**Background**

A rental firm lends robot arms to small workshops for jobs of a few weeks: tending machines, packing, screwing. It needs a six-axis collaborative robot arm that works beside people without a fence. The arms are moved, knocked and set up by many hands, and the firm repairs them itself. It will take 600 a year.

**Goals**

- Payload 6 kg at the tool face.
- Reach 914 mm, from the shoulder axis to the tool's axis, with the arm level and the tool pointing down.
- Every joint turns 360° either way from its middle position.
- Joint speeds from base to tool: 150, 150, 190, 260, 260 and 260°/s.
- Repeatability ±0.05 mm at the tool.
- When power fails at rest, the loaded tool sinks by no more than 25 mm at full reach.
- A technician can free any joint without power.
- A damaged joint can be exchanged with hand tools, without opening the others.

**Constraints**

- Mass 17.5 kg without the cable, so that one person can carry it.
- Stands upright on a closed steel plate with four M8 threads and two 6 mm dowels, all on a 148 mm circle. The cable leaves sideways.
- Tool face to ISO 9409-1-50-4-M6. Beside it is an eight-pin M8 socket with 24 V, two inputs, two outputs and analogue signals.
- The firm's control box gives 48 V, a CAN bus, earth, and a second 48 V line that its stop circuit switches off. Mean power 250 W.
- IP54, 0 to 50 °C.
- Contact with people to ISO 10218-1 and ISO/TS 15066.

# The design

**What the load asks of each joint**

The worst pose is the arm stretched level. The payload alone loads the shoulder with 6 × 9.81 × 0.916 = 54 N m. With the arm's own weight I estimate 106 N m, and tilting the wrist to its longest adds about 2. At the elbow the payload gives 6 × 9.81 × 0.498 = 29 N m, and about 48 N m with the links. At the first wrist joint the tool centre can lie √(100² + 91²) = 135 mm off the axis, which gives 8 N m, or about 10 with the wrist's own weight.

So there are two groups: shoulder and elbow with roughly 50 to 110 N m, joined by the base, which has no weight to lift but swings the whole arm, and three wrist joints with 10 at most. I make two joint sizes. The small one at the elbow would fail, since its 14 N m is under half of the payload's share alone. The large one at the wrists would hang kilograms at the end of the arm.

**Three parallel axes and an offset wrist**

Shoulder, elbow and first wrist axes are parallel, 418 and 398 mm apart, and the tool's axis lies 100 mm further out: 916 mm. A wrist whose three axes meet in one point is easier to compute. But there the last barrel folds back onto the forearm, so the middle joint could never make its full turn.

The upper arm stands 142 mm beside the base axis, and the forearm comes back by 120 mm. That leaves 120 − 44.5 − 38 = 37.5 mm between the tubes, so they can pass each other. At the upper arm's flared ends it is only 23 mm, and a finger needs the 25 mm of ISO 13854. The elbow offset must grow to 124 mm. That leaves 27 mm, enough even if the castings stray, but the fold has to be worked out anew with it, since the wrist then meets the shoulder in other places. Fingers are also at risk where the upper arm passes the base joint's cap, with 142 − 59 − 61.5 = 21.5 mm, and at the wrist barrels, with 100 − 38 − 39.5 = 22.5 mm. Those offsets must grow by at least 4 and 3 mm. The price of tubes that pass each other is at the end of the fold. There the forearm's wrist end would lie 418 − 398 = 20 mm from the shoulder axis, inside the base joint's housing, so the elbow can use only ±154° from straight. At 160° the tool flange, with the wrist as drawn, would already cut 13 mm into the shoulder's housing; at 155° it clears it by 22, which is short of 25 too, so the stop must come about 1° earlier.

**Gearing without backlash**

±0.05 mm at 916 mm is one part in 115,000 of a turn. A planetary gear with 3 arcminutes of play would let the tool wander by 0.8 mm. I choose strain wave units, size 25 and size 14, each with its own crossed roller bearing. The base bearing also takes the shoulder's 108 N m as a tilting load, which the supplier must confirm.

The circular spline is the output, so 100:1 gives 101 rotor turns, and 80:1 at the elbow gives 81:

- Base and shoulder: 2 N m × 101 × 0.65 = 131 N m lasting, against 108 at the shoulder. Peak 204.
- Elbow: 2 × 81 × 0.65 = 105 N m, against 48. Peak 178.
- Wrists: 0.25 × 101 × 0.65 = 16 N m, held to the reducer's 14, against 10. Peak 36.

The rotors run at 25 × 101 = 2,525 rpm, 2,565 at the elbow and 4,380 in the wrists, so one large motor serves three joints.

Two magnetic rings face the drive board, one on the rotor and one on the output. Behind 101:1 the rotor's ring needs to resolve only one part in 1,140, and the output's ring tells which rotor turn it is.

**A brake that a 0.75 W coil can hold open**

A friction brake that opens for every move would need a coil strong enough to lift its clamping spring, 135 N here. Instead, the collar of a 5 mm pin rises between the arms of a star on the rotor. Its spring gives 0.6 N when braked, and a small solenoid pushes it clear. The star sits between friction rings and slips before the gear suffers: 135 N × 0.35 × 2 faces × 19.6 mm = 1.85 N m. That is 187 N m at the shoulder, above the load and 8% below the 204 N m peak. Friction can stray by more than that, so the slip of each clutch has to be tested. In the wrists it is 28 N m, under 36.

The price is play until an arm meets the pin: about 0.7° at the shoulder, 0.85° at the elbow and 1.4° in a wrist. At full reach this adds up to 11 + 7.4 + 2.5 = 21 mm. If an arm lies over each pin when power fails, the play is a whole pitch: 14.2 + 9.7 + 3.1 = 27 mm. More arms would cut it, but the pin's collar needs time to rise between them at top speed. So the large star has four arms, and the faster wrist star two.

**Joints that come apart with two screws**

A ring of axial screws between two links needs a driver along the axis, where the next barrel stands in the way. I use a lip on each part and two 7075 clamp halves, with a 20° slope that wedges the lips together. Two M4 screws give an estimated 45 kN, and 45 kN × 0.15 × 47 mm = 320 N m of friction, against 204. In the wrists two M3 screws give 18 kN and 76 N m, against 36. A pilot centres and a dowel clocks. A silicone band covers the clamp.

Only the upper tube's ends have axial screws, ten M4 each, because the slimmer tube leaves the driver room.

**Tubes for length, castings for corners**

The upper arm is 6061 pipe, 88.9 × 2.3 mm and 270 mm long. At 106 N m along its whole length, its ends turn by 106,000 × 270 / (69,000 × 587,000) = 0.0007 rad. A 60 mm pipe of the same wall would bend over three times as much. The forearm is 76.1 × 2.3 mm pipe. Both are bonded, and each bond has a cross pin.

The joint housings have a bulkhead inside and a side branch, which no plain steel core can leave. At 600 to 1,800 of a kind a year I cast them in A356 in gravity dies round sand cores, and mill the seats. Walls are 3.5 mm, and 3 mm in the wrist. One arm housing serves both ends of the upper tube. The base is a gravity casting too, and the elbow bend has a sand core.

Shafts, flanges and motor housings are turned; the rotor shafts and output flanges are 7075. Flat plates are laser-cut. The caps are moulded in PC-ABS.

**Wires through the middle**

Supply, CAN and the safety line run from board to board through a tube on each axis, with a bore of 17 mm or, in the wrists, 7 mm. The safety line ends at the last joint's board. Slip rings would add wear and length. Instead, loose fine-stranded wires twist over 151 mm in a large joint: 360 / 0.151 = 2,380° per metre, where they should bear 2,550. In a wrist it is 3,500 against 3,950. The margin is thin, and there are no hard stops, so the stored turn count protects the wires. It can be wrong after a joint was freed and turned by hand without power; how the controller then finds the right turn has to be worked out.

The safety line alone feeds the brake coils and enables the gate drivers. A motor that is driven by a falling arm therefore can't hold a brake open.

**Keeping splashes out**

A lip seal runs on each reducer's steel output ring, behind a PTFE ring that keeps grit away. Foam closes the caps, and NBR gaskets the base cover and the cable socket.

**Building and mending**

Motor, brake and rotor are built as a cartridge on the bench. It enters the housing from behind and the reducer from the front, and common screws hold both. The arm then grows from the base upward: wires are threaded, clamps closed, and the caps and the base cover go on last.

For service, three screws free a cap, and the plugs lie beneath. The plug housings on the shaft side are fitted after the wires have passed the bore, so an exchange includes taking those contacts out. To change a board, the output's encoder ring above it comes off first, so its gap is set again and the joint zeroed.

**Check against the brief**

- Payload: met by the lasting torques at the tool face. With the load's centre 100 mm further out, the first wrist joint needs 6 × 9.81 × 0.216 = 12.7 N m for the payload alone. With the wrist's own weight that is about 14, all that it has.
- Reach: met, 916 mm.
- Travel: met at the base and the wrists, with software limits where links could meet. The shoulder joint turns as far, but its axis is only 123 mm up, so over a wide plate the 418 mm upper arm can't swing through below. Missed at the elbow, which the controller must stop at ±154°. A full turn there needs another layout. Will ±154°, and a shoulder that stops at the plate, do for the workshops? Wire life is to be tested.
- Speeds: the ratios fit; to be tested under load.
- Repeatability: to be tested.
- Sinking: missed. The brakes' play alone gives up to 27 mm, or 30 with the tool turned sideways, where the second wrist joint adds 2.8; the pins' rise and any slip of the clutches come on top. A second pin and coil at shoulder and elbow, half a pitch on, must bring it to 23.9 / 2 + 3.1 + 2.8 = 18 mm before slip, which is to be tested. Where the drive boards can be slotted for the new solenoids, and how they switch two coils, has to be worked out.
- Freeing a joint: met. With the cap off, a finger on the solenoid's plunger opens the brake. Someone must hold the arm meanwhile, and it is no quick release. A trapped person can't wait for three screws: each cap needs a recessed, sealed button over its plungers. Its seal and its stem, which has 20 mm to bridge under a large cap, have to be worked out together with the second pins, since both plungers must go down at once.
- Exchange of a joint: to be tested. Clamps and screws open with hand tools, but the plugs on the branch side must pass the notch in the drive board, which in a wrist is only 15 mm wide and 6 mm deep. If they don't, the neighbour's cap has to come off too.
- Mass: missed. The estimate is 18.9 kg without cable plug and foot bolts, 1.4 over; most of it lies in the large joints. The second pins, the release buttons and the wider offsets will add about 0.1. Each large joint must lose 1.5 / 3 = 0.5 kg, first by a lighter reducer, whose price and stiffness have to be worked out.
- Foot, side cable, tool face, tool socket and control box lines: met. The foot has four M8 bolts and two 6 mm dowel holes on 148 mm, the tool face four M6 on 50 mm round a 31.5 mm recess, and the eight-pin socket and the base socket carry every line asked for.
- Mean power, IP54 and 0 to 50 °C: to be tested.
- Contact with people: missed until the release buttons let a trapped person go quickly and the wider offsets leave room for a finger. The forces are to be tested. Whether the drives' limits on force, speed and travel reach PL d, as ISO 10218-1 asks, isn't shown; their circuits and software have to be worked out for it. Contact is judged from motor current and the two encoders, without a torque sensor, so friction in the gears limits how light a touch is felt.

None of the changes that are still open is in the model that follows, and its elbow still turns past the ±154° at which the controller must stop it. The wider offsets, second brake pins and release buttons must be in before its release. So must the lighter joints, unless you accept 19 kg, and a layout with full travel, unless the shorter travel will do.

design.py (build123d, millimetres) builds the pieces and their assembly, and ends with product, the parts list, where each made piece names the folder of its shop programs. Its other words: bodies: what moves as one, the first standing still; joins: how the copies of a body hold; joints: a tree, each at 0 in the pose drawn; stops: copies that meet at the end of a range; couples: gears, screws, belts and cables; followers: pushed along until they touch; springs: their two ends; order: each copy with the way it comes from, and how far; show: about six seconds of the product at work; stands: false if it is held, hung or bolted down; mounted: what a wall, door or bench holds; yearly: how many are made in a year; spec: the ratings, loads, sizes and flows of such a product; drives: what moves each axis; tools: tool points with their payload; harnesses: wires and cables with their ends, holds and runs, cut to length; tolerances: datums, sizes and fits that matter, by piece. Part 1 of 3:

FILE: design.py
"""Six-axis collaborative robot arm: 6 kg payload, 914 mm reach."""
from collections import defaultdict
from dataclasses import dataclass, replace
from functools import cache
from math import asin, cos, degrees, radians, sin, sqrt, tan

from build123d import *


# ---------------------------------------------------------------- skeleton
SHOULDER_HEIGHT = 123
SHOULDER_OFFSET = 142  # J1 axis to the upper arm
UPPER_ARM = 418
ELBOW_OFFSET = 120  # upper arm back to the forearm
FOREARM = 398
WRIST_PITCH = 100  # forearm to J5, and J4 to J6
TOOL_REACH = 91  # J5 to the tool face
SOCKET_HEADING = 225  # the way that the base socket faces
POSE = (180, 172.5, -104, 157.5, -90, 180)  # between each housing and its output
TRAVEL, PAYLOAD = 360, 6
SPEEDS = (150, 150, 190, 260, 260, 260)
RATIOS = (100, 100, 80, 100, 100, 100)
TORQUES = ((130, 204), (130, 204), (105, 178), (14, 36), (14, 36), (14, 36))  # N m: lasting, after a loss of 35% in gear and seals, and peak

# ---------------------------------------------------------------- shared by all joints
PITCH = {2: 0.4, 3: 0.5, 4: 0.7, 5: 0.8, 6: 1}
CLEAR = {2: 2.4, 3: 3.4, 4: 4.5, 8: 9}
PILOT, SLIP, EASY = 0.005, 0.02, 0.05  # play on the radius: pilots that centre the wave generator and the encoders, other pilots, collars and spigots of links
BOND, RETAIN = 0.06, 0.012  # glue lines: epoxy, retaining compound
TIGHT, SHRUNK = 0.005, 0.02  # interference on the radius: bearings, other pressed pieces
DOWEL_TIGHT = 0.02  # a dowel that nothing shuts in has its hole reamed so much under its size
LEAD = 0.5  # lead-in chamfer
CLAMP_JAW, CLAMP_LIP, CLAMP_CONE, CLAMP_PILOT = 3, 3, 20, 2  # a link's groove and lip, the slope of the flange's lip, and its pilot
CLAMP_PLAY, CLAMP_SIDE, CLAMP_GAP, DOWEL_OUT = 0.3, 0.4, 1.6, 2.7  # the clamp to the lips, to the link's shoulder and to its other half
JAW_CHAMFER = 0.3  # leads the clamp over the lips, and keeps it off the fillet at the sloping lip's root
CORE_LEAST, FILL_SINK, FILL_STEP = 5, 0.2, 1.5  # a housing core's thinnest sand; the metal in its place lies so far behind and within the bored mouth
RUN_GAP, SLIDE_T, SLIDE_PLAY, FLANGE_RELIEF, SEAL_SINK = 1.5, 1.1, 0.2, 0.4, 0.2
BAND_RIB, BAND_CREASE = (1.6, 0.5), (2.4, 0.35)  # wide and deep
GASKET_T, GASKET_GAP, FOAM_T, FOAM_GAP = 1, 0.85, 2, 1.4  # free and fitted
BEAD_OUT, BEAD_H = 1.5, 5
SKIRT_LAP, SKIRT_PLAY = 1.5, 0.35  # the bead laps the housing, and takes a push on the cap
ARCH_DEPTH = 0.8
CAP_DRAFT, CAP_RECESS_D, CAP_RECESS_DEPTH = 1, 8.4, 4
POST_ANGLES = (60, 180, 300)
BOARD_POST_ANGLES = (47, 148, 222, 313)
TRUNK_ANGLE, BRAKE_ANGLE, LEADS_ANGLE = 0, 120, 240  # cable notches
PLATE_ANGLES = (30, 100, 200, 280)  # uneven, so that the plates go on one way only
MOTOR_SLOTS, MOTOR_POLES, AIR_GAP, MAGNET_OVER, COIL_INSET, WINDOW_ROUND = 18, 20, 0.6, 2, 1.3, 3
MOTOR_DOWEL_ANGLE, WAIST_WALL, SEAL_W, SEAL_WALL, PILOT_H = 180, 2.5, 4, 1.2, 1.5
PLATE_SPIGOT, PLATE_WEB, PLATE_DOWEL_ANGLES, PLATE_DOWEL_OUT = 3, 6.2, (78, 290), 0.4  # bearing plate
BEARING_SINK, RETAINER_T, NIP = 1, 1.5, 0.25  # NIP is left behind what clamps a ring of the located bearing
HEAT_BLOCK, HEAT_BLOCK_Y, HEAT_SCREW_X, PAD_T = (46, 10, 14), -32, 19.5, 1  # under the bridges of a large board
BRAKE_PLATE_T, BOARD_T, SUPPORT_T, SUPPORT_ARM = 3, 1.6, 1.5, 7
STAR_T, STAR_TIP, STAR_PLAY = 1.5, 2.2, 0.15
LINING_T, THRUST_T, SPRING_BITE, CLUTCH_CONE = 1, 1, 0.15, 0.25  # slip clutch
PIN_D, PIN_PLAY, PIN_FOOT, PIN_TOP, PIN_BORE, PIN_STROKE = 5, 0.04, 5.2, 4, 3.2, 2.5
CATCH_D, CATCH_T, CATCH_LOW, CATCH_GAP = 12, 2.5, 0.3, 0.5  # the pin's collar; released, it lies so far over the floor and under the star
PIN_SPRING_D, PIN_SPRING_WIRE, PIN_SPRING_COILS, PIN_SPRING_FREE, PIN_SPRING_L = 3, 0.25, 18, 19, 10  # 0.8 N released, 0.6 N braked
SLEEVE_D, SLEEVE_SHANK, SLEEVE_H = 10, 7, 6.5
SOLENOID_D, SOLENOID_L, SOLENOID_M, SOLENOID_NOSE, POLE_Z, CORE_L = 11, 20, 6, 4, 8, 7.5
ENCODER_GAP, RING_H, RING_DISC, RING_WALL = 1.4, 6, 2, 3  # board to ring, over a chip 1 high
RING_SET, RING_FLAT, RING_SCREW_ANGLES = 1, 0.2, (140, 230)  # each ring can be set so far either way; the joint ring's screws and their flats
TUBE_STEP, TUBE_HEAD, BUSH_L, BUSH_RIM, BUSH_WALL = 0.5, 1.9, 5, 1.5, 1.5  # the cable tube's shoulders, and the bush in its mouth
SOCKETS = {"J1": (0.67, 0.315), "J2": (0.67, -0.315), "J3": (0, -0.84), "J4": (-0.06, 0.85),  # in board radii: shaft, branch, motor, brake
           "J5": (0.53, 0.11), "J6": (0.53, -0.11)}  # a large board's own sockets for the signals of shaft and branch
POST_AF, TIE_POST = {2: 4, 3: 5.5}, 10


class JointSize:
    """A joint's sizes. Its frame: z from the output to the cap, x along the side branch, origin where the two meet."""


def joint_size(**sizes):
    """The given sizes, and the stations along the axis that follow from them."""
    j = JointSize()
    vars(j).update(sizes)
    j.seat = j.front - j.coupling_l  # shoulder of the next link
    j.clamp_face = j.front - RUN_GAP
    j.clamp_r, j.clamp_end = j.r + 0.1 - j.band_t, j.seat + CLAMP_SIDE
    j.clamp_middle = (j.clamp_end + j.clamp_face) / 2
    j.mate = j.seat + CLAMP_JAW + CLAMP_LIP  # where link and output flange meet
    j.branch = j.pitch + j.seat  # barrel axis to the shoulder of the branch
    j.ledge = j.front + j.gear_l
    j.ledge_back = j.ledge + j.ledge_t
    j.motor_dowel = j.ledge_back - j.floor_t + 1  # its end in the bulkhead
    j.stack = j.ledge_back + j.overhang + j.coil_gap
    j.coil_end = j.stack + j.stack_l + j.overhang
    j.rim = j.coil_end + j.lead_room  # open end of the motor housing
    j.waist, j.waist_r = j.rim - 4.5 * j.cam_m, j.stator_r + WAIST_WALL  # it is thin under its rim's threads
    j.rear_bearing = j.stack + j.stack_l + MAGNET_OVER + 1
    j.spring = j.rear_bearing + j.bearing_w
    j.retainer = j.ledge_back - BEARING_SINK
    j.retainer_r, j.front_bearing = j.retainer_pcr + j.cam_m, j.retainer - j.bearing_w
    j.seal = j.front_bearing - SEAL_WALL - SEAL_W
    j.chamber = j.rim - PLATE_SPIGOT + PLATE_WEB
    j.brake_hub = j.chamber + 0.5
    j.catch = j.chamber + CATCH_LOW
    j.pin_floor = j.catch - PIN_FOOT - CATCH_LOW
    j.star = j.catch + CATCH_T + CATCH_GAP
    j.thrust = j.star + STAR_T + LINING_T
    j.clip = j.thrust + THRUST_T + j.clutch_t + CLUTCH_CONE
    j.star_r = j.pin_r - PIN_D / 2 - CATCH_GAP
    j.hub_flats, j.hub_step = 2 * j.clip_groove - 0.2, j.thrust - 0.8
    j.lead_r = (j.stator_r - j.bare_rim + j.gap_r + COIL_INSET) / 2
    j.brake_plate = j.catch + CATCH_T + PIN_STROKE
    j.plate_h = j.brake_plate - j.rim
    j.solenoid = j.brake_plate + BRAKE_PLATE_T + SLEEVE_H
    j.tie_angle = TRUNK_ANGLE - degrees(asin((j.notch[0] / 2 + 3.3) / j.post_r))
    j.rotor_bearing = j.shaft_r, j.bearing_r, j.bearing_w
    j.tube_bearing = j.tube_r, j.tail_r, j.tail_w
    j.deck = j.brake_plate + BRAKE_PLATE_T
    j.board = j.brake_plate + j.board_post
    j.support = j.deck + j.posts[0]
    j.cap_seat = j.support + SUPPORT_T + j.posts[1]
    j.motor_ring = j.board - ENCODER_GAP - RING_H
    j.shim, j.shaft_end = j.motor_ring - RING_SET, j.motor_ring + RING_H - RING_SET / 2
    j.plate_dowel_foot = j.board + BOARD_T + PLATE_DOWEL_OUT - j.plate_dowel[1]
    j.joint_ring = j.board + BOARD_T + ENCODER_GAP
    j.shaft_nose = j.front + j.cam_depth + j.cam_web
    j.seam = Plane(Pos(0, 0, j.seam_z) * Rot(0, -j.slant, 0))
    j.hem = Plane(Pos(0, 0, j.seam_z - SKIRT_LAP) * Rot(0, -j.slant, 0))
    j.next = Pos(j.pitch, 0, 0) * Rot(0, 90, 0)  # the output that the branch takes
    return j


LARGE = joint_size(
    name="Large", r=60, branch_r=59, blend=9, front=-60, top=85, pitch=SHOULDER_OFFSET, seam_z=53.5, slant=13,
    arch_top=-28, arch_r=75, cap_round=4, facet_y=40, facet_drop=4, post_r=52,
    wall=3.5, cap_wall=2.5, mouth_r=44, mouth_t=10, ledge_t=8, ledge_r=45,  # housing
    coupling_l=12, band_t=1.8, lip_r=49.7, lip_t=1.8, neck_r=47, coupler=(4, 16), coupler_at=(53.8, 6), coupler_bore=7.4,  # coupling
    web_t=5, dish_r=42.4, hub_r=14, hub_h=5, dowel=(3, 8), dowel_r=44.7, joint_seal_w=8,  # output flange
    tube_r=10, tube_bore=8.5, tube_mouth=-80, tail_r=13.5, tail_w=4,  # cable tube
    m=4, retainer_pcr=30.2, short_screw=("ISO7380", 3, 5), plate_dowel=(3, 24),
    gear_r=55, gear_l=34, race_l=21, brim_t=3, gear_pcr=51, out_r=42.5, out_pcr=38.5, gear_screws=12, out_screws=16,  # reducer
    pilot_r=34, teeth_r=31.75, teeth_w=10, cam_depth=10, cam_web=3, cam_m=3, cam_screws=6, cam_pcr=14.5, cam_bore=18.5, track_r=20,
    stator_r=42.5, gap_r=31.5, magnet_bore=25.5, stack_l=19, overhang=5.5, bare_rim=2.2, coil_gap=1.5, lead_room=5.5,  # motor
    can_r=48.5, can_flange_r=55, can_flange_t=7, can_pcr=52, floor_t=4, nose_r=27, window=(32, 2.4), plate_pcr=45.5,
    shaft_r=17.5, shaft_bore=11.5, bearing_r=23.5, bearing_w=7, shoulder_r=21, seal_r=23.5, spring_h=2.2, spring_t=0.6,
    star_arms=4, star_hub=21.5, star_root=8, star_round=12, pin_r=36, chamber_r=42.5, clutch_d=(51.5, 35.5), clutch_t=0.6,  # brake
    clip_t=1.5, clip_groove=16.5, clip_w=3.9, clip_lug=5.6, ring_r=22, ring_bore=15, shim_r=21, reader_r=18.4,
    phase_wire=(16, 11), brake_l=50, loop_l=(56, 50),  # the motor leads' gauge and amps; free lengths
    board_r=55, deck_r=55.2, notch=(24, 9), board_post=18, posts=(40, 7), grommet=(6, 2.8, 9))
SMALL = joint_size(
    name="Small", r=38, branch_r=37.4, blend=6, front=-43, top=61, pitch=WRIST_PITCH, seam_z=33, slant=15,
    arch_top=-22, arch_r=47, cap_round=2.5, facet_y=25, facet_drop=3, post_r=31,
    wall=3, cap_wall=2, mouth_r=26.4, mouth_t=6, ledge_t=5, ledge_r=28,  # housing
    coupling_l=11, band_t=1.3, lip_r=30, lip_t=1.3, neck_r=28.3, coupler=(3, 12), coupler_at=(33.1, 5), coupler_bore=5.8,  # coupling
    web_t=5, dish_r=25.1, hub_r=7.5, hub_h=3.5, dowel=(2, 6), dowel_r=26.5, joint_seal_w=5,  # output flange
    tube_r=5, tube_bore=3.5, tube_mouth=-56, tail_r=7.5, tail_w=4,  # cable tube
    m=3, retainer_pcr=18.3, short_screw=("ISO7045", 2, 4), plate_dowel=(2.5, 20),
    gear_r=35, gear_l=23, race_l=14.5, brim_t=2, gear_pcr=32, out_r=25, out_pcr=22, gear_screws=8, out_screws=8,  # reducer
    pilot_r=19, teeth_r=17.8, teeth_w=6, cam_depth=6.5, cam_web=2.5, cam_m=2, cam_screws=4, cam_pcr=7.75, cam_bore=10, track_r=11,
    stator_r=25, gap_r=17.5, magnet_bore=13, stack_l=8, overhang=4, bare_rim=1.6, coil_gap=1, lead_room=4.5,  # motor
    can_r=29.2, can_flange_r=34.5, can_flange_t=6, can_pcr=32, floor_t=3, nose_r=16, window=(20, 2.2), plate_pcr=27,
    shaft_r=10, shaft_bore=5.5, bearing_r=13.5, bearing_w=4, shoulder_r=12.5, seal_r=14, spring_h=1, spring_t=0.3,
    star_arms=2, star_hub=13, star_root=4.5, star_round=4, pin_r=21.5, chamber_r=24.5, clutch_d=(31.7, 20.4), clutch_t=0.3,  # brake
    clip_t=1.2, clip_groove=9.5, clip_w=2.6, clip_lug=4, ring_r=14.5, ring_bore=8.5, shim_r=12, reader_r=11.2,
    phase_wire=(20, 3.4), brake_l=40, loop_l=(38,),  # the motor leads' gauge and amps; free lengths
    board_r=34.2, deck_r=34.2, notch=(15, 6), board_post=15, posts=(28, 7), grommet=(5, 2.5, 8))

# ---------------------------------------------------------------- base, links, tool flange
FOOT_R, FOOT_H, FOOT_ROUND, CAST_DRAFT = 86, 18, 3, 2
BASE_TOP = SHOULDER_HEIGHT + LARGE.seat
BOLT_R, BOLT_SEAT, BOLT_RECESS, BOLT_FLARE, FOOT_DOWEL_D = 74, 9.5, 20, 35, 6
NECK_CHAMFER = 0.8
FOOT_WASHER, EARTH_WASHER = (8.4, 16, 1.6), (4.3, 8, 0.5)
BOSS_W, BOSS_H, BOSS_FACE = 43, 46, 87
BASE_ROOM_R, BASE_LIP_R, BASE_LIP_T, EARTH_R, EARTH_LUG_T = 55, 35, 8, 40, 0.8
FOOT_POCKETS, FOOT_POCKET_W, FOOT_POCKET_H = ((62, 13), (105, 13), (152, 56), (242, 13), (285, 13)), 14, 13  # from angle, arc
COVER_R, COVER_T, COVER_SINK, COVER_PCR = 65, 1.5, 4.5, 60
SOCKET_Z, SOCKET_SQUARE, SOCKET_HOLES, SOCKET_BORE, SOCKET_T, SOCKET_NOSE, SOCKET_TAIL = 24, 37, 29, 26, 2.5, 12, 12
PLUG_L, CABLE_D, CABLE_L = 58, 13, (115, 97, 122)  # up to the marker sleeve, inside it, and beyond
CABLE_WAY = ((200, -14, 28), (222, -66, 24), (198, -158, 19), (152, -270, 7))
MARKER_HEADINGS = (-86, -113)
MOUNT_W, MOUNT_H, MOUNT_IN, MOUNT_ANGLE = 9.5, 4, 50, -75  # cable tie mounts

TUBE_R, TUBE_BORE = 44.45, 42.15  # pipe 88.9 x 2.3
TUBE_SEAT_R, TUBE_STOP = 44.25, 4
FLARE = ((58.5, 4), (58.2, 9), (57.1, 14), (52, 22), (45.5, 31))  # radius, height
FLARE_PCR, FLARE_SEAT, FLARE_POCKET, FLARE_SPIGOT, FLARE_DOWEL = 51, 10, 8, 3, (4, 10)
FLARE_SCREWS = [a for a in range(15, 360, 30) if a % 180 != 45]
FLARE_TURN = 270  # the elbow's flare on its housing
FLARE_PIN, FLARE_PIN_ANGLE, FLARE_PIN_R, FLARE_PIN_Z = (5, 16), 225, 57.9, 11  # cross pin through the bond
TUBE_L = UPPER_ARM - 2 * (LARGE.branch + TUBE_STOP)

FORE_R, FORE_BORE, FORE_SEAT_R, FORE_SPIGOT, FORE_THROAT = 38.05, 35.75, 36, 28, 32  # pipe 76.1 x 2.3
BEND_SEAM, BEND_FULLNESS = 72, 2.15
BEND_LIP = 6
FORE_PIN, FORE_PIN_IN = (4, 8), 14  # cross pins through the bonds
BEND_RISE = ELBOW_OFFSET + LARGE.seat
FORE_L = FOREARM - (WRIST_PITCH + SMALL.front) - BEND_SEAM

TOOL_R, TOOL_SPIGOT_R, TOOL_SPIGOT_H = 37.7, 31.5, 6  # ISO 9409-1-50-4-M6: spigot 63 h8
TOOL_RECESS_R, TOOL_PCR, TOOL_PIN_D = 15.75, 25, 6  # ISO 9409-1-50-4-M6: recess 31.5 H7, pin hole 6 H7
TOOL_FLOOR, TOOL_POST, TOOL_POST_R, TOOL_BOARD_R, TOOL_BOARD_FLAT = 15, 6, 21, 26, 13
TOOL_MOUNT_ANGLE, TOOL_MOUNT_Z = 125, 29  # the trunk's tie
TOOL_INLET, TOOL_INLET_PEGS = (-11, -10), ((-2.5, 3.65), (2.5, 3.65))  # its socket on the board
TOOL_LINES = ("+24V", "GND", "DI1", "DI2", "DO1", "DO2", "AI", "AO")
TOOL_SOCKET_Z, TOOL_SOCKET_SEAT, TOOL_SOCKET_M, TOOL_SOCKET_PITCH, TOOL_SOCKET_TAIL = 22, 36.8, 10, 0.75, 7


# ---------------------------------------------------------------- features
def polar(r, angle, z=0):
    return r * cos(radians(angle)), r * sin(radians(angle)), z


def spaced(count, start=0):
    return [start + 360 * k / count for k in range(count)]


def on_circle(r, angles, z, down=False):
    """Places on a bolt circle; their z axes point out of the work."""
    return [Pos(*polar(r, a, z)) * Rot(180 * down, 0, 0) for a in angles]


def on_rim(r, angles, z):
    return [Rot(0, 0, a) * Pos(r, 0, z) * Rot(0, 90, 0) for a in angles]


def corners(profile):
    """A half section's corners (r, z); a third number chamfers that corner."""
    out = []
    for before, here, after in zip([profile[-1], *profile], profile, [*profile[1:], profile[0]]):
        at = Vector(*here[:2])
        cut = [at + (Vector(*other[:2]) - at).normalized() * here[2] for other in (before, after)] if any(here[2:]) else [at]
        out += [(p.X, p.Y) for p in cut]
    return out


def half_section(profile):
    with BuildSketch(Plane.XZ) as half:
        with BuildLine():
            Polyline(*corners(profile), close=True)
        make_face()
    return half.sketch


def ring_profile(inner, outer, z0, z1):
    return [(inner, z0), (outer, z0), (outer, z1), (inner, z1)]


@dataclass
class Holes:
    """Like holes: drilled d across and deep; tapped M tap over the length thread, reamed, or flat at the bottom."""
    at: list
    d: float
    deep: float
    tap: float = 0
    thread: float = 0
    pitch: float = 0
    ream: bool = False
    flat: bool = False
    through: bool = False


def tapped(at, m, thread, through=False, pitch=0):
    pitch = pitch or PITCH[m]
    return Holes(at, m - pitch, thread if through else thread + 3 * pitch, m, thread, pitch, through=through)


def drill(*patterns):
    """Cuts hole patterns into the part that is being built."""
    for holes in patterns:
        for d, deep in ((holes.d, holes.deep * (holes.deep > holes.thread)), (holes.tap, holes.thread)):
            if d and deep:
                with Locations(*holes.at):
                    Cylinder(d / 2, deep, align=(Align.CENTER, Align.CENTER, Align.MAX), mode=Mode.SUBTRACT)


def threads(*patterns):
    return [{"male": False, "d": h.tap, "pitch": h.pitch, "from": point(at), "to": point(at, 0, 0, -h.thread)}
            for h in patterns if h.tap for at in h.at]


def point(frame, x=0, y=0, z=0):
    return [round(v, 4) for v in (frame * Pos(x, y, z)).position]


def way(frame, x=0, y=0, z=1):
    return [round(v, 7) for v in (frame * Pos(x, y, z)).position - frame.position]


def turned(profile, *patterns):
    """A revolved piece with its holes."""
    with BuildPart() as piece:
        revolve(half_section(profile), Axis.Z)
        drill(*patterns)
    return piece.part


# ---------------------------------------------------------------- coupling, in the output flange's frame; under the seam band
# Two greased clamp halves wedge the flange's sloping lip onto the link's square one, with about nine times a screw's pull.
# Large: M4 at 5 kN give 45 kN; the faces hold 320 N m by friction and gape at 1050. Small: M3 at 2 kN give 18 kN, 76 and 250 N m.
# The pilot centres, and the dowel only clocks.
def collar_profile(j, z=0):
    """A link's neck and lip, from its shoulder outside, over its end, to its mouth."""
    back = j.seat + CLAMP_JAW + z
    return [(j.neck_r, j.seat + z), (j.neck_r, back), (j.lip_r, back), (j.lip_r, j.mate + z), (j.mouth_r, j.mate + z, 0.3), (j.mouth_r, j.seat + z)]


def keyway_width(j):
    return j.dowel[0] + 2 * SLIP


def keyway(j):
    """The dowel's room in a link's mouth."""
    with BuildPart() as slot:
        with BuildSketch(Plane.XY.offset(j.mate)), Locations((j.dowel_r - j.dowel[0] / 2, 0)):
            SlotCenterToCenter(j.dowel[0], keyway_width(j))
        extrude(amount=-CLAMP_LIP)
    return slot.part


def lip_cone(j, r):
    return r, j.mate + j.lip_t + (j.lip_r - r) * tan(radians(CLAMP_CONE))


def lip_profile(j, bore):
    """A flange's pilot, face and sloping lip, from its bore to its neck."""
    pilot, end = j.mouth_r - EASY, j.mate - CLAMP_PILOT
    return [(bore, end, 0.2), (pilot, end, LEAD), (pilot, j.mate), (j.lip_r, j.mate), lip_cone(j, j.lip_r), lip_cone(j, j.neck_r)]


def lip_holes(j):
    """A gap in the pilot, and the dowel's hole in it."""
    return [Holes(on_circle(j.dowel_r, [0], j.mate - CLAMP_PILOT, down=True), j.dowel[0] + 3, CLAMP_PILOT, flat=True),
            Holes(on_circle(j.dowel_r, [0], j.mate, down=True), j.dowel[0], j.front - j.mate, ream=True, through=True)]


def clamp_profile(j):
    jaw, root, back = j.neck_r + CLAMP_PLAY, j.lip_r + CLAMP_PLAY, j.seat + CLAMP_JAW
    return [(jaw, j.clamp_end, 0.2), (j.clamp_r, j.clamp_end, 0.3), (j.clamp_r, j.clamp_face, 0.3), (jaw, j.clamp_face, 0.2),
            (*lip_cone(j, jaw), JAW_CHAMFER), lip_cone(j, root), (root, back), (jaw, back, JAW_CHAMFER)]


def band_groove(j):
    """Floor and flanks of the clamp's groove for the band's rib."""
    wide, deep = BAND_RIB
    return j.clamp_r - deep, j.clamp_middle - wide / 2 - 0.2, j.clamp_middle + wide / 2 + 0.2


def coupler_place(j, y, side=1):
    """On a clamp screw's axis, y from the split; z points out of the counterbore (side 1) or out of the thread."""
    return Pos(side * j.coupler_at[0], y, j.clamp_middle) * Rot(-90 * side, 0, 0)


def clamp_holes(j):
    (m, length), head, mouth = j.coupler, j.coupler_at[1], round(0.6 * j.clamp_r)
    return [Holes([coupler_place(j, mouth)], j.coupler_bore, mouth - head, flat=True),
            Holes([coupler_place(j, CLAMP_GAP / 2) * Rot(180, 0, 0)], CLEAR[m], head - CLAMP_GAP / 2, through=True),
            tapped([coupler_place(j, CLAMP_GAP / 2, -1)], m, length - head + PITCH[m])]


def clamp_half(j):
    with BuildPart() as half:
        revolve(half_section(clamp_profile(j)), Axis.Z)
        floor, *flanks = band_groove(j)
        revolve(half_section(ring_profile(floor, j.r, *flanks)), Axis.Z, mode=Mode.SUBTRACT)
        split(bisect_by=Plane.ZX.offset(CLAMP_GAP / 2), keep=Keep.TOP)
        drill(*clamp_holes(j))
    return half.part


# ---------------------------------------------------------------- housings and caps
@cache
def tee_skin(j):
    """Barrel and branch, blended, with their ends left long."""
    with BuildPart() as arch:  # sunk into both flanks at the output end
        with BuildSketch(Plane.XZ), Locations((0, j.arch_top - j.arch_r)):
            Circle(j.arch_r)
        extrude(amount=j.r + 1, both=True)
        Cylinder(j.r - ARCH_DEPTH, 8 * j.r, mode=Mode.SUBTRACT)
        with BuildSketch(Plane.YZ):  # it ends at the blend
            toe = j.branch_r + j.blend
            Ellipse(toe * j.r / (j.r + j.blend) + 0.3, toe + 0.5)
        extrude(amount=2 * j.r, mode=Mode.SUBTRACT)
    with BuildPart() as skin:
        Cylinder(j.r, 3 * j.r, rotation=(0, 0, 180))
        with BuildSketch(Plane.YZ.rotated((90, 0, 0))):
            Circle(j.branch_r)
        extrude(amount=2 * j.r)
        fillet([e for e in skin.edges() if e.geom_type not in (GeomType.LINE, GeomType.CIRCLE)], j.blend)
        add(arch.part, mode=Mode.SUBTRACT)
    return skin.part


def tee_room(j, stock=0, reach=120):
    """The inside of a housing; stock is what the casting has on its machined faces."""
    inner, drum, neck = j.r - j.wall - stock, j.r - 0.5, j.branch - j.mouth_t
    hollow = CORE_LEAST / 2
    half = sqrt((drum + hollow) ** 2 - (neck - hollow) ** 2)
    flanks = (neck - hollow, -half), (neck - hollow, half)
    with BuildPart() as fill:  # the wall round the reducer and the branch's end wall are one where they come close
        with BuildSketch():
            Polygon((0, 0), flanks[0], (neck, -half), (neck, half), flanks[1], align=None)
            with Locations(*flanks):
                Circle(hollow, mode=Mode.SUBTRACT)
        extrude(amount=-j.r)
        for r, depth in ((j.mouth_r - FILL_STEP, neck), (j.mouth_r - stock, FILL_SINK)):
            with BuildSketch(Plane.YZ.offset(neck)):
                Circle(r)
            extrude(amount=-depth, mode=Mode.SUBTRACT)
    with BuildPart() as room:
        add(Rot(0, 90, 0) * turned([(0, 0), (j.branch_r - j.wall, 0), (j.branch_r - j.wall, neck, 2), (j.mouth_r - stock, neck),
                                    (j.mouth_r - stock, reach), (0, reach)]))
        revolve(half_section(ring_profile(0, drum, -reach, j.ledge_back - 1)), Axis.Z, mode=Mode.SUBTRACT)  # wall round the reducer
        add(fill.part, mode=Mode.SUBTRACT)
        revolve(half_section([(0, -reach), (j.gear_r + PILOT - stock, -reach), (j.gear_r + PILOT - stock, j.ledge - stock, stock),
                              (j.ledge_r - stock, j.ledge - stock), (j.ledge_r - stock, j.ledge_back + stock),
                              (inner, j.ledge_back + stock, stock), (inner, reach), (0, reach)]), Axis.Z)
        revolve(half_section(ring_profile(j.ledge_r - stock, j.r - j.wall, j.ledge, j.ledge_back + stock)), Axis.Z, mode=Mode.SUBTRACT)  # bulkhead
    return room.part


def gear_screw_places(j, z):
    return on_circle(j.gear_pcr, spaced(j.gear_screws, 180 / j.gear_screws), z, down=True)


def motor_screw_places(j, z, down=True):
    """Two screws hold the motor while the reducer is off; the driver reaches them through the notches."""
    return on_circle(j.can_pcr, (TRUNK_ANGLE, BRAKE_ANGLE), z, down)


def motor_dowel_places(j, z, down=True):
    return on_circle(j.can_pcr, [MOTOR_DOWEL_ANGLE], z, down)


def bulkhead_holes(j):
    return [Holes(gear_screw_places(j, j.ledge), CLEAR[j.m], j.ledge_t, through=True),
            tapped(motor_screw_places(j, j.ledge), j.cam_m, j.ledge_t, through=True),
            Holes(motor_dowel_places(j, j.ledge), j.dowel[0] + 0.1, j.ledge_t, through=True)]


@cache
def tee_shell(j):
    with BuildPart() as shell:
        add(tee_skin(j))
        split(bisect_by=Plane.XY.offset(j.front), keep=Keep.TOP)
        split(bisect_by=j.seam, keep=Keep.BOTTOM)
        split(bisect_by=Plane.YZ.offset(j.branch), keep=Keep.BOTTOM)
        add(tee_room(j), mode=Mode.SUBTRACT)
        drill(*bulkhead_holes(j))
    return shell.part


def collared_housing(j):
    with BuildPart() as housing:
        add(tee_shell(j))
        add(j.next * turned(collar_profile(j)))
        add(j.next * keyway(j), mode=Mode.SUBTRACT)
    return housing.part


BRANCH_FACE = Pos(LARGE.branch, 0, 0) * Rot(0, 90, 0)
ARM_HOUSING_HOLES = [  # twelve threads and two dowel holes, so that one housing serves both ends of the tube
    tapped([BRANCH_FACE * at for at in on_circle(FLARE_PCR, spaced(12, 15), 0)], 4, 7.2),
    Holes([BRANCH_FACE * at for at in on_circle(FLARE_PCR, (0, FLARE_TURN), 0)], FLARE_DOWEL[0] + 0.1, FLARE_DOWEL[1] / 2)]


def make_base_joint_housing():
    return collared_housing(LARGE)


def make_arm_joint_housing():
    with BuildPart() as housing:
        add(tee_shell(LARGE))
        drill(*ARM_HOUSING_HOLES)
    return housing.part


def make_wrist_housing():
    return collared_housing(SMALL)


def cap_dome(j, wall):
    """The cap's drafted drum with its rounded edge and two facets, made smaller by wall."""
    taper = sin(radians(CAP_DRAFT))
    with BuildPart() as dome:
        revolve(half_section([(0, 0), (j.r - wall + taper * j.seam_z, 0), (j.r - wall - taper * (j.top - j.seam_z), j.top - wall),
                              (0, j.top - wall)]), Axis.Z)
        fillet(dome.faces().sort_by(Axis.Z)[-1].edges(), max(j.cap_round - wall, 1))
        for side in (1, -1):
            facet = Plane((0, side * j.facet_y, j.top - wall), z_dir=(0, side * j.facet_drop, j.r - j.facet_y))
            split(bisect_by=facet, keep=Keep.BOTTOM)
        with Locations(*on_circle(j.post_r, POST_ANGLES, j.cap_seat if wall else j.top - CAP_RECESS_DEPTH)):  # screw recesses
            r = CAP_RECESS_D / 2 + 0.8 * wall
            Cone(r, r + 0.5, 10, align=(Align.CENTER, Align.CENTER, Align.MIN), mode=Mode.SUBTRACT)
    return dome.part


def cap_outside(j):
    with BuildPart() as bead:
        with BuildSketch(Plane(Pos(0, 0, -1) * j.hem.location)):
            Ellipse((j.r + BEAD_OUT) / cos(radians(j.slant)), j.r + BEAD_OUT)
        extrude(amount=BEAD_H + 1, dir=(0, 0, 1))
        fillet(bead.faces().filter_by(GeomType.PLANE).sort_by(Axis.Z)[-1].edges(), 2.2)
    with BuildPart() as outside:
        add(cap_dome(j, 0))
        add(bead.part)
        split(bisect_by=j.hem, keep=Keep.TOP)
    return outside.part


def cap_room(j):
    with BuildPart() as room:
        Cylinder(j.r + SKIRT_PLAY, j.top, align=(Align.CENTER, Align.CENTER, Align.MIN))
        split(bisect_by=j.seam.offset(FOAM_GAP), keep=Keep.BOTTOM)
        add(cap_dome(j, j.cap_wall))
    return room.part


def cap_holes(j):
    return Holes(on_circle(j.post_r, POST_ANGLES, j.top - CAP_RECESS_DEPTH), CLEAR[3], j.top - CAP_RECESS_DEPTH - j.cap_seat)


def cap(j):
    with BuildPart() as piece:
        add(cap_outside(j))
        add(cap_room(j), mode=Mode.SUBTRACT)
        drill(cap_holes(j))
    return piece.part


def cap_gasket(j):
    with BuildPart() as gasket:
        with BuildSketch():
            for r, mode in ((j.r, Mode.ADD), (j.r - j.wall - 0.2, Mode.SUBTRACT)):
                Ellipse(r / cos(radians(j.slant)), r, mode=mode)
        extrude(amount=FOAM_T)
    return gasket.part


def seam_band_profile(j):
    """As moulded: the clamp stretches it by 1.6% or more, and holds its rib. It only covers, and nothing squeezes its ends."""
    inner, outer, z = j.clamp_r - j.band_t / 2, j.clamp_r + j.band_t / 2, j.clamp_middle
    (rib, high), (crease, deep) = BAND_RIB, BAND_CREASE
    return [(inner, j.clamp_end), (outer, j.clamp_end), (outer, z - crease / 2), (outer - deep, z), (outer, z + crease / 2), (outer, j.clamp_face),
            (inner, j.clamp_face), (inner, z + rib / 2), (inner - high, z + rib / 4), (inner - high, z - rib / 4), (inner, z - rib / 2)]


def slide_ring_profile(j):
    """It floats in the running gap, and keeps grit from the joint's lip seal."""
    return ring_profile(j.neck_r + SLIDE_PLAY, j.r - ARCH_DEPTH, j.front - SLIDE_T, j.front)


# ---------------------------------------------------------------- made pieces inside a joint
def output_flange_profile(j):
    """As turned; the pocket for the seal is milled."""
    pilot, bore, relief = j.pilot_r - SLIP, j.tube_r + TUBE_STEP, j.front - FLANGE_RELIEF
    return [*lip_profile(j, j.dish_r), (j.neck_r, relief), (j.out_r, relief), (j.out_r, j.front), (pilot, j.front), (pilot, j.front + PILOT_H, 0.3),
            (j.hub_r, j.front + PILOT_H), (j.hub_r, j.front + j.hub_h, LEAD), (bore, j.front + j.hub_h),
            (bore, j.front - j.web_t, 0.3), (j.dish_r, j.front - j.web_t)]


def output_screw_places(j):
    return on_circle(j.out_pcr, spaced(j.out_screws, 180 / j.out_screws), j.front - j.web_t, down=True)


def output_flange_holes(j):
    return [Holes(output_screw_places(j), CLEAR[j.m], j.web_t, through=True), *lip_holes(j)]


def output_flange(j):
    with BuildPart() as flange:
        revolve(half_section(output_flange_profile(j)), Axis.Z)
        top, floor = j.front + PILOT_H, j.front + PILOT_H - SEAL_W
        revolve(half_section([(j.hub_r, floor), (j.seal_r, floor), (j.seal_r, top - 0.3), (j.seal_r + 0.3, top), (j.hub_r, top)]), Axis.Z, mode=Mode.SUBTRACT)
        drill(*output_flange_holes(j))
    return flange.part


def cable_tube_profile(j):
    """Pressed into the output flange; its far end runs in a bearing in the rotor shaft, and the joint encoder's ring slides on it."""
    mouth, head, hub, end = j.tube_mouth + BUSH_RIM, j.front - j.web_t, j.front + j.hub_h, j.joint_ring + RING_H
    seat, journal = j.tube_r + TUBE_STEP + SHRUNK, j.tube_r - PILOT
    socket, floor = j.tube_bore + BUSH_WALL, mouth + BUSH_L + 0.3
    return [(j.tube_bore, floor), (socket, floor), (socket, mouth, 0.3), (j.tube_r + TUBE_HEAD, mouth, 0.3), (j.tube_r + TUBE_HEAD, head), (seat, head),
            (seat, hub), (journal, hub + 1.5), (journal, end, LEAD), (j.tube_bore, end, 0.3)]


def ring_flat(j):
    """Distance from the axis, and length."""
    return j.tube_r - RING_FLAT, RING_H - RING_DISC


def cable_tube(j):
    with BuildPart() as tube:
        revolve(half_section(cable_tube_profile(j)), Axis.Z)
        across, length = ring_flat(j)
        with BuildSketch(Plane.XY.offset(j.joint_ring + RING_H)), Locations(*[Rot(0, 0, a) * Pos(across, 0) for a in RING_SCREW_ANGLES]):
            Rectangle(1, j.tube_r, align=(Align.MIN, Align.CENTER))
        extrude(amount=-length, mode=Mode.SUBTRACT)
    return tube.part


def cable_bush_profile(j):
    """The wires turn off over its mouth, clear of the metal."""
    bore, seat, rim = j.tube_bore - 0.2, j.tube_bore + BUSH_WALL + 2 * SHRUNK, j.tube_mouth + BUSH_RIM
    return [(bore, j.tube_mouth + 2), (bore + 0.5, j.tube_mouth + 0.6), (bore + 1.5, j.tube_mouth), (j.tube_r + 1.2, j.tube_mouth, LEAD),
            (j.tube_r + 1.2, rim), (seat, rim), (seat, rim + BUSH_L, LEAD), (bore, rim + BUSH_L, 0.3)]


def motor_housing_profile(j):
    floor, spigot = j.ledge_back - j.floor_t, j.ledge_r - PILOT
    bearing, back = j.front_bearing, j.ledge_back + j.can_flange_t
    coil, recess = j.stator_r - j.bare_rim + 1, j.retainer_r + 0.3
    return [(j.seal_r, j.seal, 0.3), (j.nose_r, j.seal, LEAD), (j.nose_r, floor), (spigot, floor, LEAD), (spigot, j.ledge_back),
            (j.can_flange_r, j.ledge_back), (j.can_flange_r, back), (j.waist_r, back), (j.waist_r, j.waist), (j.can_r, j.waist),
            (j.can_r, j.rim), (j.stator_r + SLIP, j.rim, 0.3),
            (j.stator_r + SLIP, j.stack), (coil, j.stack), (coil, j.ledge_back),
            (recess, j.ledge_back), (recess, j.retainer - NIP), (j.bearing_r + RETAIN, j.retainer - NIP, 0.3),
            (j.bearing_r + RETAIN, bearing), (j.shoulder_r, bearing), (j.shoulder_r, j.seal + SEAL_W), (j.seal_r, j.seal + SEAL_W)]


def plate_screw_places(j, z):
    return on_circle(j.plate_pcr, PLATE_ANGLES, z)


def retainer_screw_places(j, z):
    return on_circle(j.retainer_pcr, spaced(3), z, down=True)


def motor_housing_holes(j):
    return [Holes(retainer_screw_places(j, j.ledge_back - j.floor_t), CLEAR[j.cam_m], j.floor_t, through=True),
            tapped(gear_screw_places(j, j.ledge_back), j.m, j.can_flange_t, through=True),
            Holes(motor_screw_places(j, j.ledge_back), CLEAR[j.cam_m], j.can_flange_t, through=True),
            Holes(motor_dowel_places(j, j.ledge_back), j.dowel[0], j.motor_dowel + j.dowel[1] - j.ledge_back, ream=True),  # blind: it shuts the dowel in
            tapped(plate_screw_places(j, j.rim), j.cam_m, 3 * j.cam_m + 0.5)]


def motor_housing(j):
    return turned(motor_housing_profile(j), *motor_housing_holes(j))


def retainer_threads(j):
    return tapped(retainer_screw_places(j, 0), j.cam_m, RETAINER_T, through=True)


def bearing_retainer(j, *holes):
    """Clamps the located bearing's outer ring; its screws come from the reducer's side."""
    return turned(ring_profile(j.shoulder_r, j.retainer_r, 0, RETAINER_T), *holes)


def inner_ring_r(bore, outside, _):
    return bore + 0.32 * (outside - bore)


def rotor_shaft_profile(j):
    """No seal runs on it: both run on the wave generator's steel hub, which clamps the located bearing against its shoulder."""
    seat, nose, shoulder = j.shaft_r + TIGHT, j.shaft_r - PILOT, inner_ring_r(*j.rotor_bearing)
    magnets, hub, ring = j.magnet_bore - RETAIN, j.ring_bore + SHRUNK, j.ring_bore - RETAIN
    tip, step, end, hollow = j.shaft_nose + NIP, j.front_bearing, j.shaft_end, j.shaft_bore + 1
    stop, back, tail = j.stack - MAGNET_OVER, j.stack + j.stack_l + MAGNET_OVER, j.tail_r + RETAIN
    return [(j.shaft_bore, tip), (nose, tip, 0.3), (nose, step), (seat, step + 0.5), (seat, j.retainer),
            (shoulder, j.retainer), (shoulder, stop - 1.5), (magnets + 1, stop - 1.5), (magnets + 1, stop), (magnets, stop),
            (magnets, back, LEAD), (shoulder, back), (shoulder, j.rear_bearing), (seat, j.rear_bearing), (seat, j.brake_hub, 0.3),
            (hub, j.brake_hub), (hub, j.shim - 1.5), (ring, j.shim - 0.5), (ring, end, 0.2), (tail, end, 0.2), (tail, end - j.tail_w),
            (hollow, end - j.tail_w), (hollow, j.retainer), (j.shaft_bore, j.retainer)]


def cam_screw_places(j, z):
    return on_circle(j.cam_pcr, spaced(j.cam_screws), z, down=True)


def rotor_shaft_holes(j):
    return [tapped(cam_screw_places(j, j.shaft_nose + NIP), j.cam_m, 2 * j.cam_m + 0.5)]


def bearing_plate_profile(j):
    spigot, under, lip = j.stator_r + SLIP - PILOT, j.rim - PLATE_SPIGOT, j.spring + j.spring_h
    return [(j.bearing_r + PILOT, j.rear_bearing, 0.3), (j.nose_r, j.rear_bearing, LEAD), (j.nose_r, under), (spigot, under, 0.3),
            (spigot, j.rim), (j.can_r, j.rim), (j.can_r, j.brake_plate), (j.chamber_r, j.brake_plate), (j.chamber_r, j.chamber),
            (j.shaft_r + 0.6, j.chamber), (j.shaft_r + 0.6, lip), (j.bearing_r + PILOT, lip)]


def pin_place(j, z):
    return Rot(0, 0, BRAKE_ANGLE) * Pos(j.pin_r, 0, z)


def plate_dowel_places(j, z):
    return on_circle(j.plate_pcr, PLATE_DOWEL_ANGLES, z)


def board_post_places(j, z):
    """The board stands on the bearing plate's rim and shares no post with the cap, so a push on the cap doesn't move the encoders' chips."""
    return on_circle(j.plate_pcr, BOARD_POST_ANGLES, z)


def bearing_plate_holes(j):
    """Screw holes, threads for the board's posts, dowel holes, room for the pin's collar where the rim is near, and the pin's lower guide."""
    pocket = [Holes([pin_place(j, j.brake_plate)], CATCH_D + 1, j.brake_plate - j.chamber, flat=True)] * (j.pin_r + CATCH_D / 2 > j.chamber_r)
    m, pitch = j.cam_m, PITCH[j.cam_m]
    return [Holes(plate_screw_places(j, j.brake_plate), CLEAR[m], j.plate_h, through=True),
            Holes(board_post_places(j, j.brake_plate), m - pitch, j.plate_h, m, 2 * m + 1.5, pitch),
            Holes(plate_dowel_places(j, j.brake_plate), j.plate_dowel[0] - DOWEL_TIGHT, j.brake_plate - j.plate_dowel_foot, ream=True),
            *pocket, Holes([pin_place(j, j.chamber)], PIN_D, j.chamber - j.pin_floor, flat=True)]


def bearing_plate(j):
    wide, high = j.window
    with BuildPart() as plate:
        revolve(half_section(bearing_plate_profile(j)), Axis.Z)
        with BuildSketch(Plane.XY.offset(j.rim + high)), Locations(Rot(0, 0, LEADS_ANGLE) * Pos(j.gap_r, 0)):  # window for the phase leads
            RectangleRounded(j.can_r, wide, WINDOW_ROUND, align=(Align.MIN, Align.CENTER))
        extrude(amount=-j.plate_h, mode=Mode.SUBTRACT)
        drill(*bearing_plate_holes(j))
    return plate.part


def clip_groove(j):
    """DIN 471: the disc spring presses the clip against the groove's outer flank."""
    return j.clip - 0.1, j.clip + j.clip_t


def brake_hub_profile(j):
    """Its end takes the shims under the motor encoder's ring."""
    (low, high), face = clip_groove(j), j.star - LINING_T
    return [(j.ring_bore, j.brake_hub, 0.3), (j.star_hub, j.brake_hub, 0.2), (j.star_hub, face), (j.shaft_r, face), (j.shaft_r, low),
            (j.clip_groove, low), (j.clip_groove, high), (j.shaft_r, high), (j.shaft_r, j.shim, 0.3), (j.ring_bore, j.shim, 0.2)]


def brake_hub(j):
    with BuildPart() as hub:
        revolve(half_section(brake_hub_profile(j)), Axis.Z)
        with BuildSketch(Plane.XY.offset(j.hub_step)), PolarLocations(j.hub_flats / 2, 2):  # flats that drive the thrust washer
            Rectangle(2, 2 * j.shaft_r, align=(Align.MIN, Align.CENTER))
        extrude(amount=j.motor_ring - j.star, mode=Mode.SUBTRACT)
    return hub.part


def brake_star(j):
    """Its arms stand so far apart that the pin's collar has time to rise between two of them at top speed.
    Ring and arms spring evenly. Caught at top speed (0.15 J, or 0.05 in a wrist) it reaches 1080 or 850 MPa; hardened, it breaks at 1750."""
    with BuildSketch() as arm:
        Polygon((0, -j.star_root / 2), (j.star_hub - 0.5, -j.star_root / 2), (j.star_r, -STAR_TIP / 2),
                (j.star_r, STAR_TIP / 2), (j.star_hub - 0.5, j.star_root / 2), (0, j.star_root / 2), align=None)
    with BuildPart() as star:
        with BuildSketch() as flat:
            Circle(j.star_hub)
            with PolarLocations(0, j.star_arms, start_angle=BRAKE_ANGLE + 180 / j.star_arms):
                add(arm.sketch)
            roots, tips = flat.vertices().group_by(lambda v: round(Vector(v).length, 2))
            fillet(roots, j.star_round)
            fillet(flat.vertices().sort_by_distance((0, 0))[-len(tips):], 0.6)
            Circle(j.shaft_r + STAR_PLAY, mode=Mode.SUBTRACT)
        extrude(amount=STAR_T)
    return star.part


def thrust_washer(j):
    with BuildSketch() as bore:
        Circle(j.shaft_r + 0.1)
        Rectangle(j.hub_flats + 0.2, 3 * j.shaft_r, mode=Mode.INTERSECT)
    with BuildPart() as disc:
        with BuildSketch():
            Circle(j.clutch_d[0] / 2 + 0.15)
            add(bore.sketch, mode=Mode.SUBTRACT)
        extrude(amount=THRUST_T)
    return disc.part


def brake_pin_profile(stock=0):
    """Guided at both ends. Its spring lifts the collar into the star's way; the solenoid, or a finger on its plunger, pushes it under."""
    stem = PIN_D / 2 - PIN_PLAY + stock
    return [(0, -PIN_FOOT), (stem, -PIN_FOOT, 0.3 + stock), (stem, 0), (CATCH_D / 2, 0, 0.3), (CATCH_D / 2, CATCH_T, 0.3), (stem, CATCH_T),
            (stem, CATCH_T + PIN_TOP, 0.3 + stock), (0, CATCH_T + PIN_TOP)]


PIN_HOLLOW = Holes(on_circle(0, [0], -PIN_FOOT, down=True), PIN_BORE, PIN_SPRING_L - CATCH_LOW, flat=True)
SLEEVE_THREAD = Holes([Pos(0, 0, SLEEVE_H)], 0, 0, SOLENOID_M, SOLENOID_NOSE + 1.5, PITCH[SOLENOID_M])


def make_brake_pin():
    return turned(brake_pin_profile(), PIN_HOLLOW)


def make_brake_spring():
    return turned(ring_profile(PIN_SPRING_D / 2 - PIN_SPRING_WIRE, PIN_SPRING_D / 2, 0, PIN_SPRING_L))


def brake_sleeve_profile():
    """The pin's upper guide; it carries the solenoid."""
    shank = SLEEVE_SHANK / 2 + SHRUNK
    return [(PIN_D / 2, -BRAKE_PLATE_T), (shank, -BRAKE_PLATE_T, 0.3), (shank, 0), (SLEEVE_D / 2, 0), (SLEEVE_D / 2, SLEEVE_H, 0.3), (PIN_D / 2, SLEEVE_H)]


def make_brake_sleeve():
    return turned(brake_sleeve_profile(), SLEEVE_THREAD)


def notched_disc(j, r, bore):
    """A disc with notches for the trunk wires, the motor's screws and the phase leads."""
    wide, deep = j.notch
    with BuildSketch() as disc:
        Circle(r)
        for angle, width in ((TRUNK_ANGLE, wide), (BRAKE_ANGLE, 0.4 * wide), (LEADS_ANGLE, 0.6 * wide)):
            with Locations(Rot(0, 0, angle) * Pos(r, 0)):
                RectangleRounded(2 * deep, width, 2, mode=Mode.SUBTRACT)
        Circle(bore, mode=Mode.SUBTRACT)
    return disc.sketch


def post_room(m):
    return POST_AF[m] / 2 + 1


def heat_screw_places(z):
    return [Pos(side * HEAT_SCREW_X, HEAT_BLOCK_Y, z) * Rot(180, 0, 0) for side in (1, -1)]

HEAT_BLOCK_HOLES = tapped(heat_screw_places(0), 3, 6)


def heat_slab(high, *holes):
    with BuildPart() as slab:
        with BuildSketch(), Locations((0, HEAT_BLOCK_Y)):
            Rectangle(*HEAT_BLOCK[:2])
        extrude(amount=high)
        drill(*holes)
    return slab.part


def make_heat_block():
    """With its pad it leads the bridges' heat to the brake plate, and so to the casting: the board's 3.7 W at 11 A raise it by about 8 K."""
    return heat_slab(HEAT_BLOCK[2], HEAT_BLOCK_HOLES)


def make_thermal_pad():
    """Putty, drawn as it has flowed: it leaves no load on the board."""
    return heat_slab(PAD_T)


def brake_plate_holes(j):
    return [Holes(plate_screw_places(j, BRAKE_PLATE_T), CLEAR[j.cam_m], BRAKE_PLATE_T, through=True),
            Holes(plate_dowel_places(j, BRAKE_PLATE_T), j.plate_dowel[0] + 0.1, BRAKE_PLATE_T, through=True),
            *[Holes(heat_screw_places(0), CLEAR[3], BRAKE_PLATE_T, through=True)] * (j is LARGE),
            tapped(on_circle(j.post_r, (*POST_ANGLES, j.tie_angle), BRAKE_PLATE_T), 3, BRAKE_PLATE_T, through=True),
            Holes([pin_place(j, BRAKE_PLATE_T)], SLEEVE_SHANK, BRAKE_PLATE_T, ream=True, through=True)]


def brake_plate_outline(j):
    with BuildSketch() as outline:
        add(notched_disc(j, j.deck_r, j.clutch_d[0] / 2 + 0.75))
        with Locations(*board_post_places(j, 0)):  # the board's posts stand through it
            Circle(post_room(j.cam_m), mode=Mode.SUBTRACT)
    return outline.sketch


def brake_plate(j):
    with BuildPart() as plate:
        extrude(brake_plate_outline(j), BRAKE_PLATE_T)
        drill(*brake_plate_holes(j))
    return plate.part


def drive_board_outline(j):
    with BuildSketch() as outline:
        add(notched_disc(j, j.board_r, j.tube_r + 1))
        with Locations(pin_place(j, 0) * Pos(j.board_r / 2, 0)):  # the solenoid stands through the board
            SlotCenterToCenter(j.board_r, SOLENOID_D + 1.6, mode=Mode.SUBTRACT)
        with Locations(*[Rot(0, 0, a) * Pos(j.post_r + 3, 0) for a in POST_ANGLES]):  # and the cap's posts stand clear of it
            SlotCenterToCenter(6, 2 * post_room(3), mode=Mode.SUBTRACT)
    return outline.sketch


def drive_board_holes(j):
    """Screw holes, and close holes for the two dowels that centre it on the axis."""
    return [Holes(board_post_places(j, BOARD_T), CLEAR[j.cam_m], BOARD_T), Holes(plate_dowel_places(j, BOARD_T), j.plate_dowel[0] + 0.05, BOARD_T)]


def drive_board(j):
    with BuildPart() as board:
        extrude(drive_board_outline(j), BOARD_T)
        drill(*drive_board_holes(j))
    return board.part


def cable_support(j):
    with BuildPart() as support:
        with BuildSketch():
            Circle(j.grommet[0] / 2 + 7)
            with Locations(*[Rot(0, 0, a) * Pos(j.post_r / 2, 0) for a in POST_ANGLES]):
                SlotCenterToCenter(j.post_r, SUPPORT_ARM)
            with Locations(*on_circle(j.post_r, POST_ANGLES, 0)):
                Circle(CLEAR[3] / 2, mode=Mode.SUBTRACT)
            Circle(j.grommet[0] / 2, mode=Mode.SUBTRACT)
            Rectangle(j.post_r, 0.8 * j.grommet[0], align=(Align.MIN, Align.CENTER), mode=Mode.SUBTRACT)  # the grommet comes out with its wires
        extrude(amount=SUPPORT_T)
    return support.part


# ---------------------------------------------------------------- bought pieces inside a joint
# Teeth, rollers, balls and the wave generator's oval are left out
# Anaerobic sealant closes the still faces of the grease room: output flange, flexspline's brim and motor flange
def roller_track(j, r):
    """The vee in which the crossed rollers run."""
    middle, half = j.ledge - (j.race_l + j.brim_t) / 2, j.race_l / 6
    return [(r, middle - half), (r - half, middle), (r, middle + half)]


def outer_race(j):
    front, back, bore = j.ledge - j.race_l, j.ledge - j.brim_t, j.out_r + 0.05
    return turned([(bore, front), (j.gear_r, front, 0.3), (j.gear_r, back), (bore, back), *roller_track(j, bore)[::-1]],
                  Holes(gear_screw_places(j, front), CLEAR[j.m], j.race_l))


def flexspline(j):
    inner, mouth, brim = j.teeth_r - 0.6, j.front + 2, j.gear_pcr - j.m - 1
    return turned([(inner, mouth), (j.teeth_r, mouth), (j.teeth_r, j.ledge - 1.2), (brim, j.ledge - 1.2), (brim, j.ledge - j.brim_t),
                   (j.gear_r, j.ledge - j.brim_t), (j.gear_r, j.ledge, LEAD), (brim, j.ledge), (brim, j.ledge - 0.6), (inner, j.ledge - 0.6)],
                  Holes(gear_screw_places(j, j.ledge - j.brim_t), CLEAR[j.m], j.brim_t))


def spline_threads(j):
    return Holes(on_circle(j.out_pcr, spaced(j.out_screws, 180 / j.out_screws), j.front, down=True), 0, 0, j.m, 2 * j.m, PITCH[j.m])


def circular_spline(j):
    teeth, back = j.front + 2 + j.teeth_w, j.ledge - j.brim_t - 0.5
    return turned([(j.pilot_r, j.front, LEAD), (j.out_r, j.front, LEAD), *roller_track(j, j.out_r), (j.out_r, back), (j.pilot_r, back),
                   (j.pilot_r, teeth), (j.teeth_r + 0.1, teeth), (j.teeth_r + 0.1, j.front + 2), (j.pilot_r, j.front + 2)], spline_threads(j))


def wave_generator(j):
    """Its hollow hub is hardened and ground for a seal at each end."""
    r, mouth, web, hub = j.teeth_r - 0.65, j.front + 2, j.front + j.cam_depth, j.track_r
    front, back = j.front + PILOT_H - SEAL_W + 1, j.front_bearing
    return turned([(j.cam_bore, front), (hub, front, LEAD), (hub, mouth), (r, mouth, LEAD), (r, mouth + j.teeth_w, LEAD), (hub, mouth + j.teeth_w),
                   (hub, back, hub / 40), (j.shaft_r, back, 0.15), (j.shaft_r, j.shaft_nose), (j.shaft_bore, j.shaft_nose), (j.shaft_bore, web),
                   (j.cam_bore, web)], Holes(cam_screw_places(j, web), CLEAR[j.cam_m], j.cam_web))


def stator(j):
    with BuildPart() as stack:
        revolve(half_section(ring_profile(j.gap_r, j.stator_r, 0, j.stack_l)), Axis.Z)
        with BuildSketch(), PolarLocations(j.gap_r, MOTOR_SLOTS):  # slot mouths
            Rectangle(2.4, 1.2)
        extrude(amount=j.stack_l, mode=Mode.SUBTRACT)
    return stack.part


def windings(j):
    inner, outer, tall, top = j.gap_r + COIL_INSET, j.stator_r - j.bare_rim, j.overhang, j.stack_l + j.overhang
    with BuildPart() as coils:
        for root, end in ((0, -tall), (j.stack_l, top)):
            revolve(half_section([(inner, root), (outer, root), (outer, end, 0.3 * tall), (inner, end, 0.3 * tall)]), Axis.Z)
            with Locations((0, 0, end)), PolarLocations(j.lead_r, MOTOR_SLOTS):  # between the coils
                Box(outer - inner + 2, 0.5 + j.stator_r / 75, 1.5 * tall, mode=Mode.SUBTRACT)
    return coils.part


def magnet_rotor(j):
    r = j.gap_r - AIR_GAP
    with BuildPart() as rotor:
        revolve(half_section(ring_profile(j.magnet_bore, r, -MAGNET_OVER, j.stack_l + MAGNET_OVER)), Axis.Z)
        with BuildSketch(Plane.XY.offset(-MAGNET_OVER)), PolarLocations(r, MOTOR_POLES):  # between the magnets
            Rectangle(1.1 * (r - j.magnet_bore), 0.5)
        extrude(amount=j.stack_l + 2 * MAGNET_OVER, mode=Mode.SUBTRACT)
    return rotor.part


def ball_track(r, w):
    return [(r - deep * w, along * w) for deep, along in ((0, 0.25), (0.1, 0.4), (0.1, 0.6), (0, 0.75))]


def bearing_inner(bore, outside, w):
    r = inner_ring_r(bore, outside, w)
    return turned([(bore, 0, 0.3), (r, 0), *ball_track(r, w), (r, w), (bore, w, 0.3)])


def bearing_outer(bore, outside, w):
    r, lip = (inner_ring_r(bore, outside, w) + gap for gap in (0.05, 0.4))
    return turned([(r, 0.3), (lip, 0.3), (lip, 0), (outside, 0, 0.2), (outside, w, 0.2), (lip, w), (lip, w - 0.3), (r, w - 0.3), *ball_track(r, w)[::-1]])


def grease_seal(j):
    """Its open side, at z = 0, faces the grease."""
    return turned([(j.track_r + 0.6, SEAL_W), (j.track_r, 0.8), (j.track_r + 0.8, 0.5), (j.track_r + 1.2, SEAL_W - 1), (j.seal_r - 1, SEAL_W - 1),
                   (j.seal_r - 1, 0), (j.seal_r, 0), (j.seal_r, SEAL_W, 0.3)])


def joint_seal(j):
    """Pressed into the housing's mouth, its back at z = 0 outward; its sprung lip and its dust lip run on the reducer's steel output ring."""
    r, w = j.out_r, j.joint_seal_w
    return turned([(r + 1.2, 0), (j.gear_r + PILOT, 0), (j.gear_r + PILOT, w, LEAD), (j.gear_r - 1.2, w), (j.gear_r - 1.2, 1.2), (r + 1.8, 1.2),
                   (r + 1.8, w - 0.5), (r + 0.6, w - 0.5), (r - SPRING_BITE, w - 1.3), (r + 0.8, 1.7), (r - SPRING_BITE, 0.9), (r + 0.1, 0.55)])


def ring_shim(j):
    return turned(ring_profile(j.ring_bore, j.shim_r, 0, RING_SET))


def wave_spring(inner, outer, high, sheet):
    """Its crests are drawn a little into the faces that it presses on."""
    rise = (high - sheet) / 2 + SPRING_BITE
    rims = [Edge.make_spline([polar(r, a, rise * (1 + cos(radians(3 * a))) - SPRING_BITE) for a in spaced(36)], periodic=True) for r in (inner, outer)]
    with BuildPart() as spring:
        extrude(Face.make_surface_from_curves(*rims), amount=sheet, dir=(0, 0, 1))
    return spring.part


def preload_spring(j):
    """Presses the rear bearing's outer ring toward the reducer."""
    return wave_spring(inner_ring_r(*j.rotor_bearing) + 0.5, j.bearing_r - 0.2, j.spring_h, j.spring_t)


def friction_ring(j):
    return turned(ring_profile(j.shaft_r + STAR_PLAY, j.star_hub, 0, LINING_T))


def clutch_spring(j):
    """On the flat top of its curve, it clamps the star between two friction rings, which slip at 1.85 N m or, in a wrist, 0.28.

    That is 186 N m at J1 and J2, 149 at J3 and 28 at the wrists: over the loads that they hold, and under the reducers' peaks."""
    (outer, inner), t = (d / 2 for d in j.clutch_d), j.clutch_t
    return turned([(inner, CLUTCH_CONE), (outer, -SPRING_BITE), (outer, t - SPRING_BITE), (inner, t + CLUTCH_CONE)])
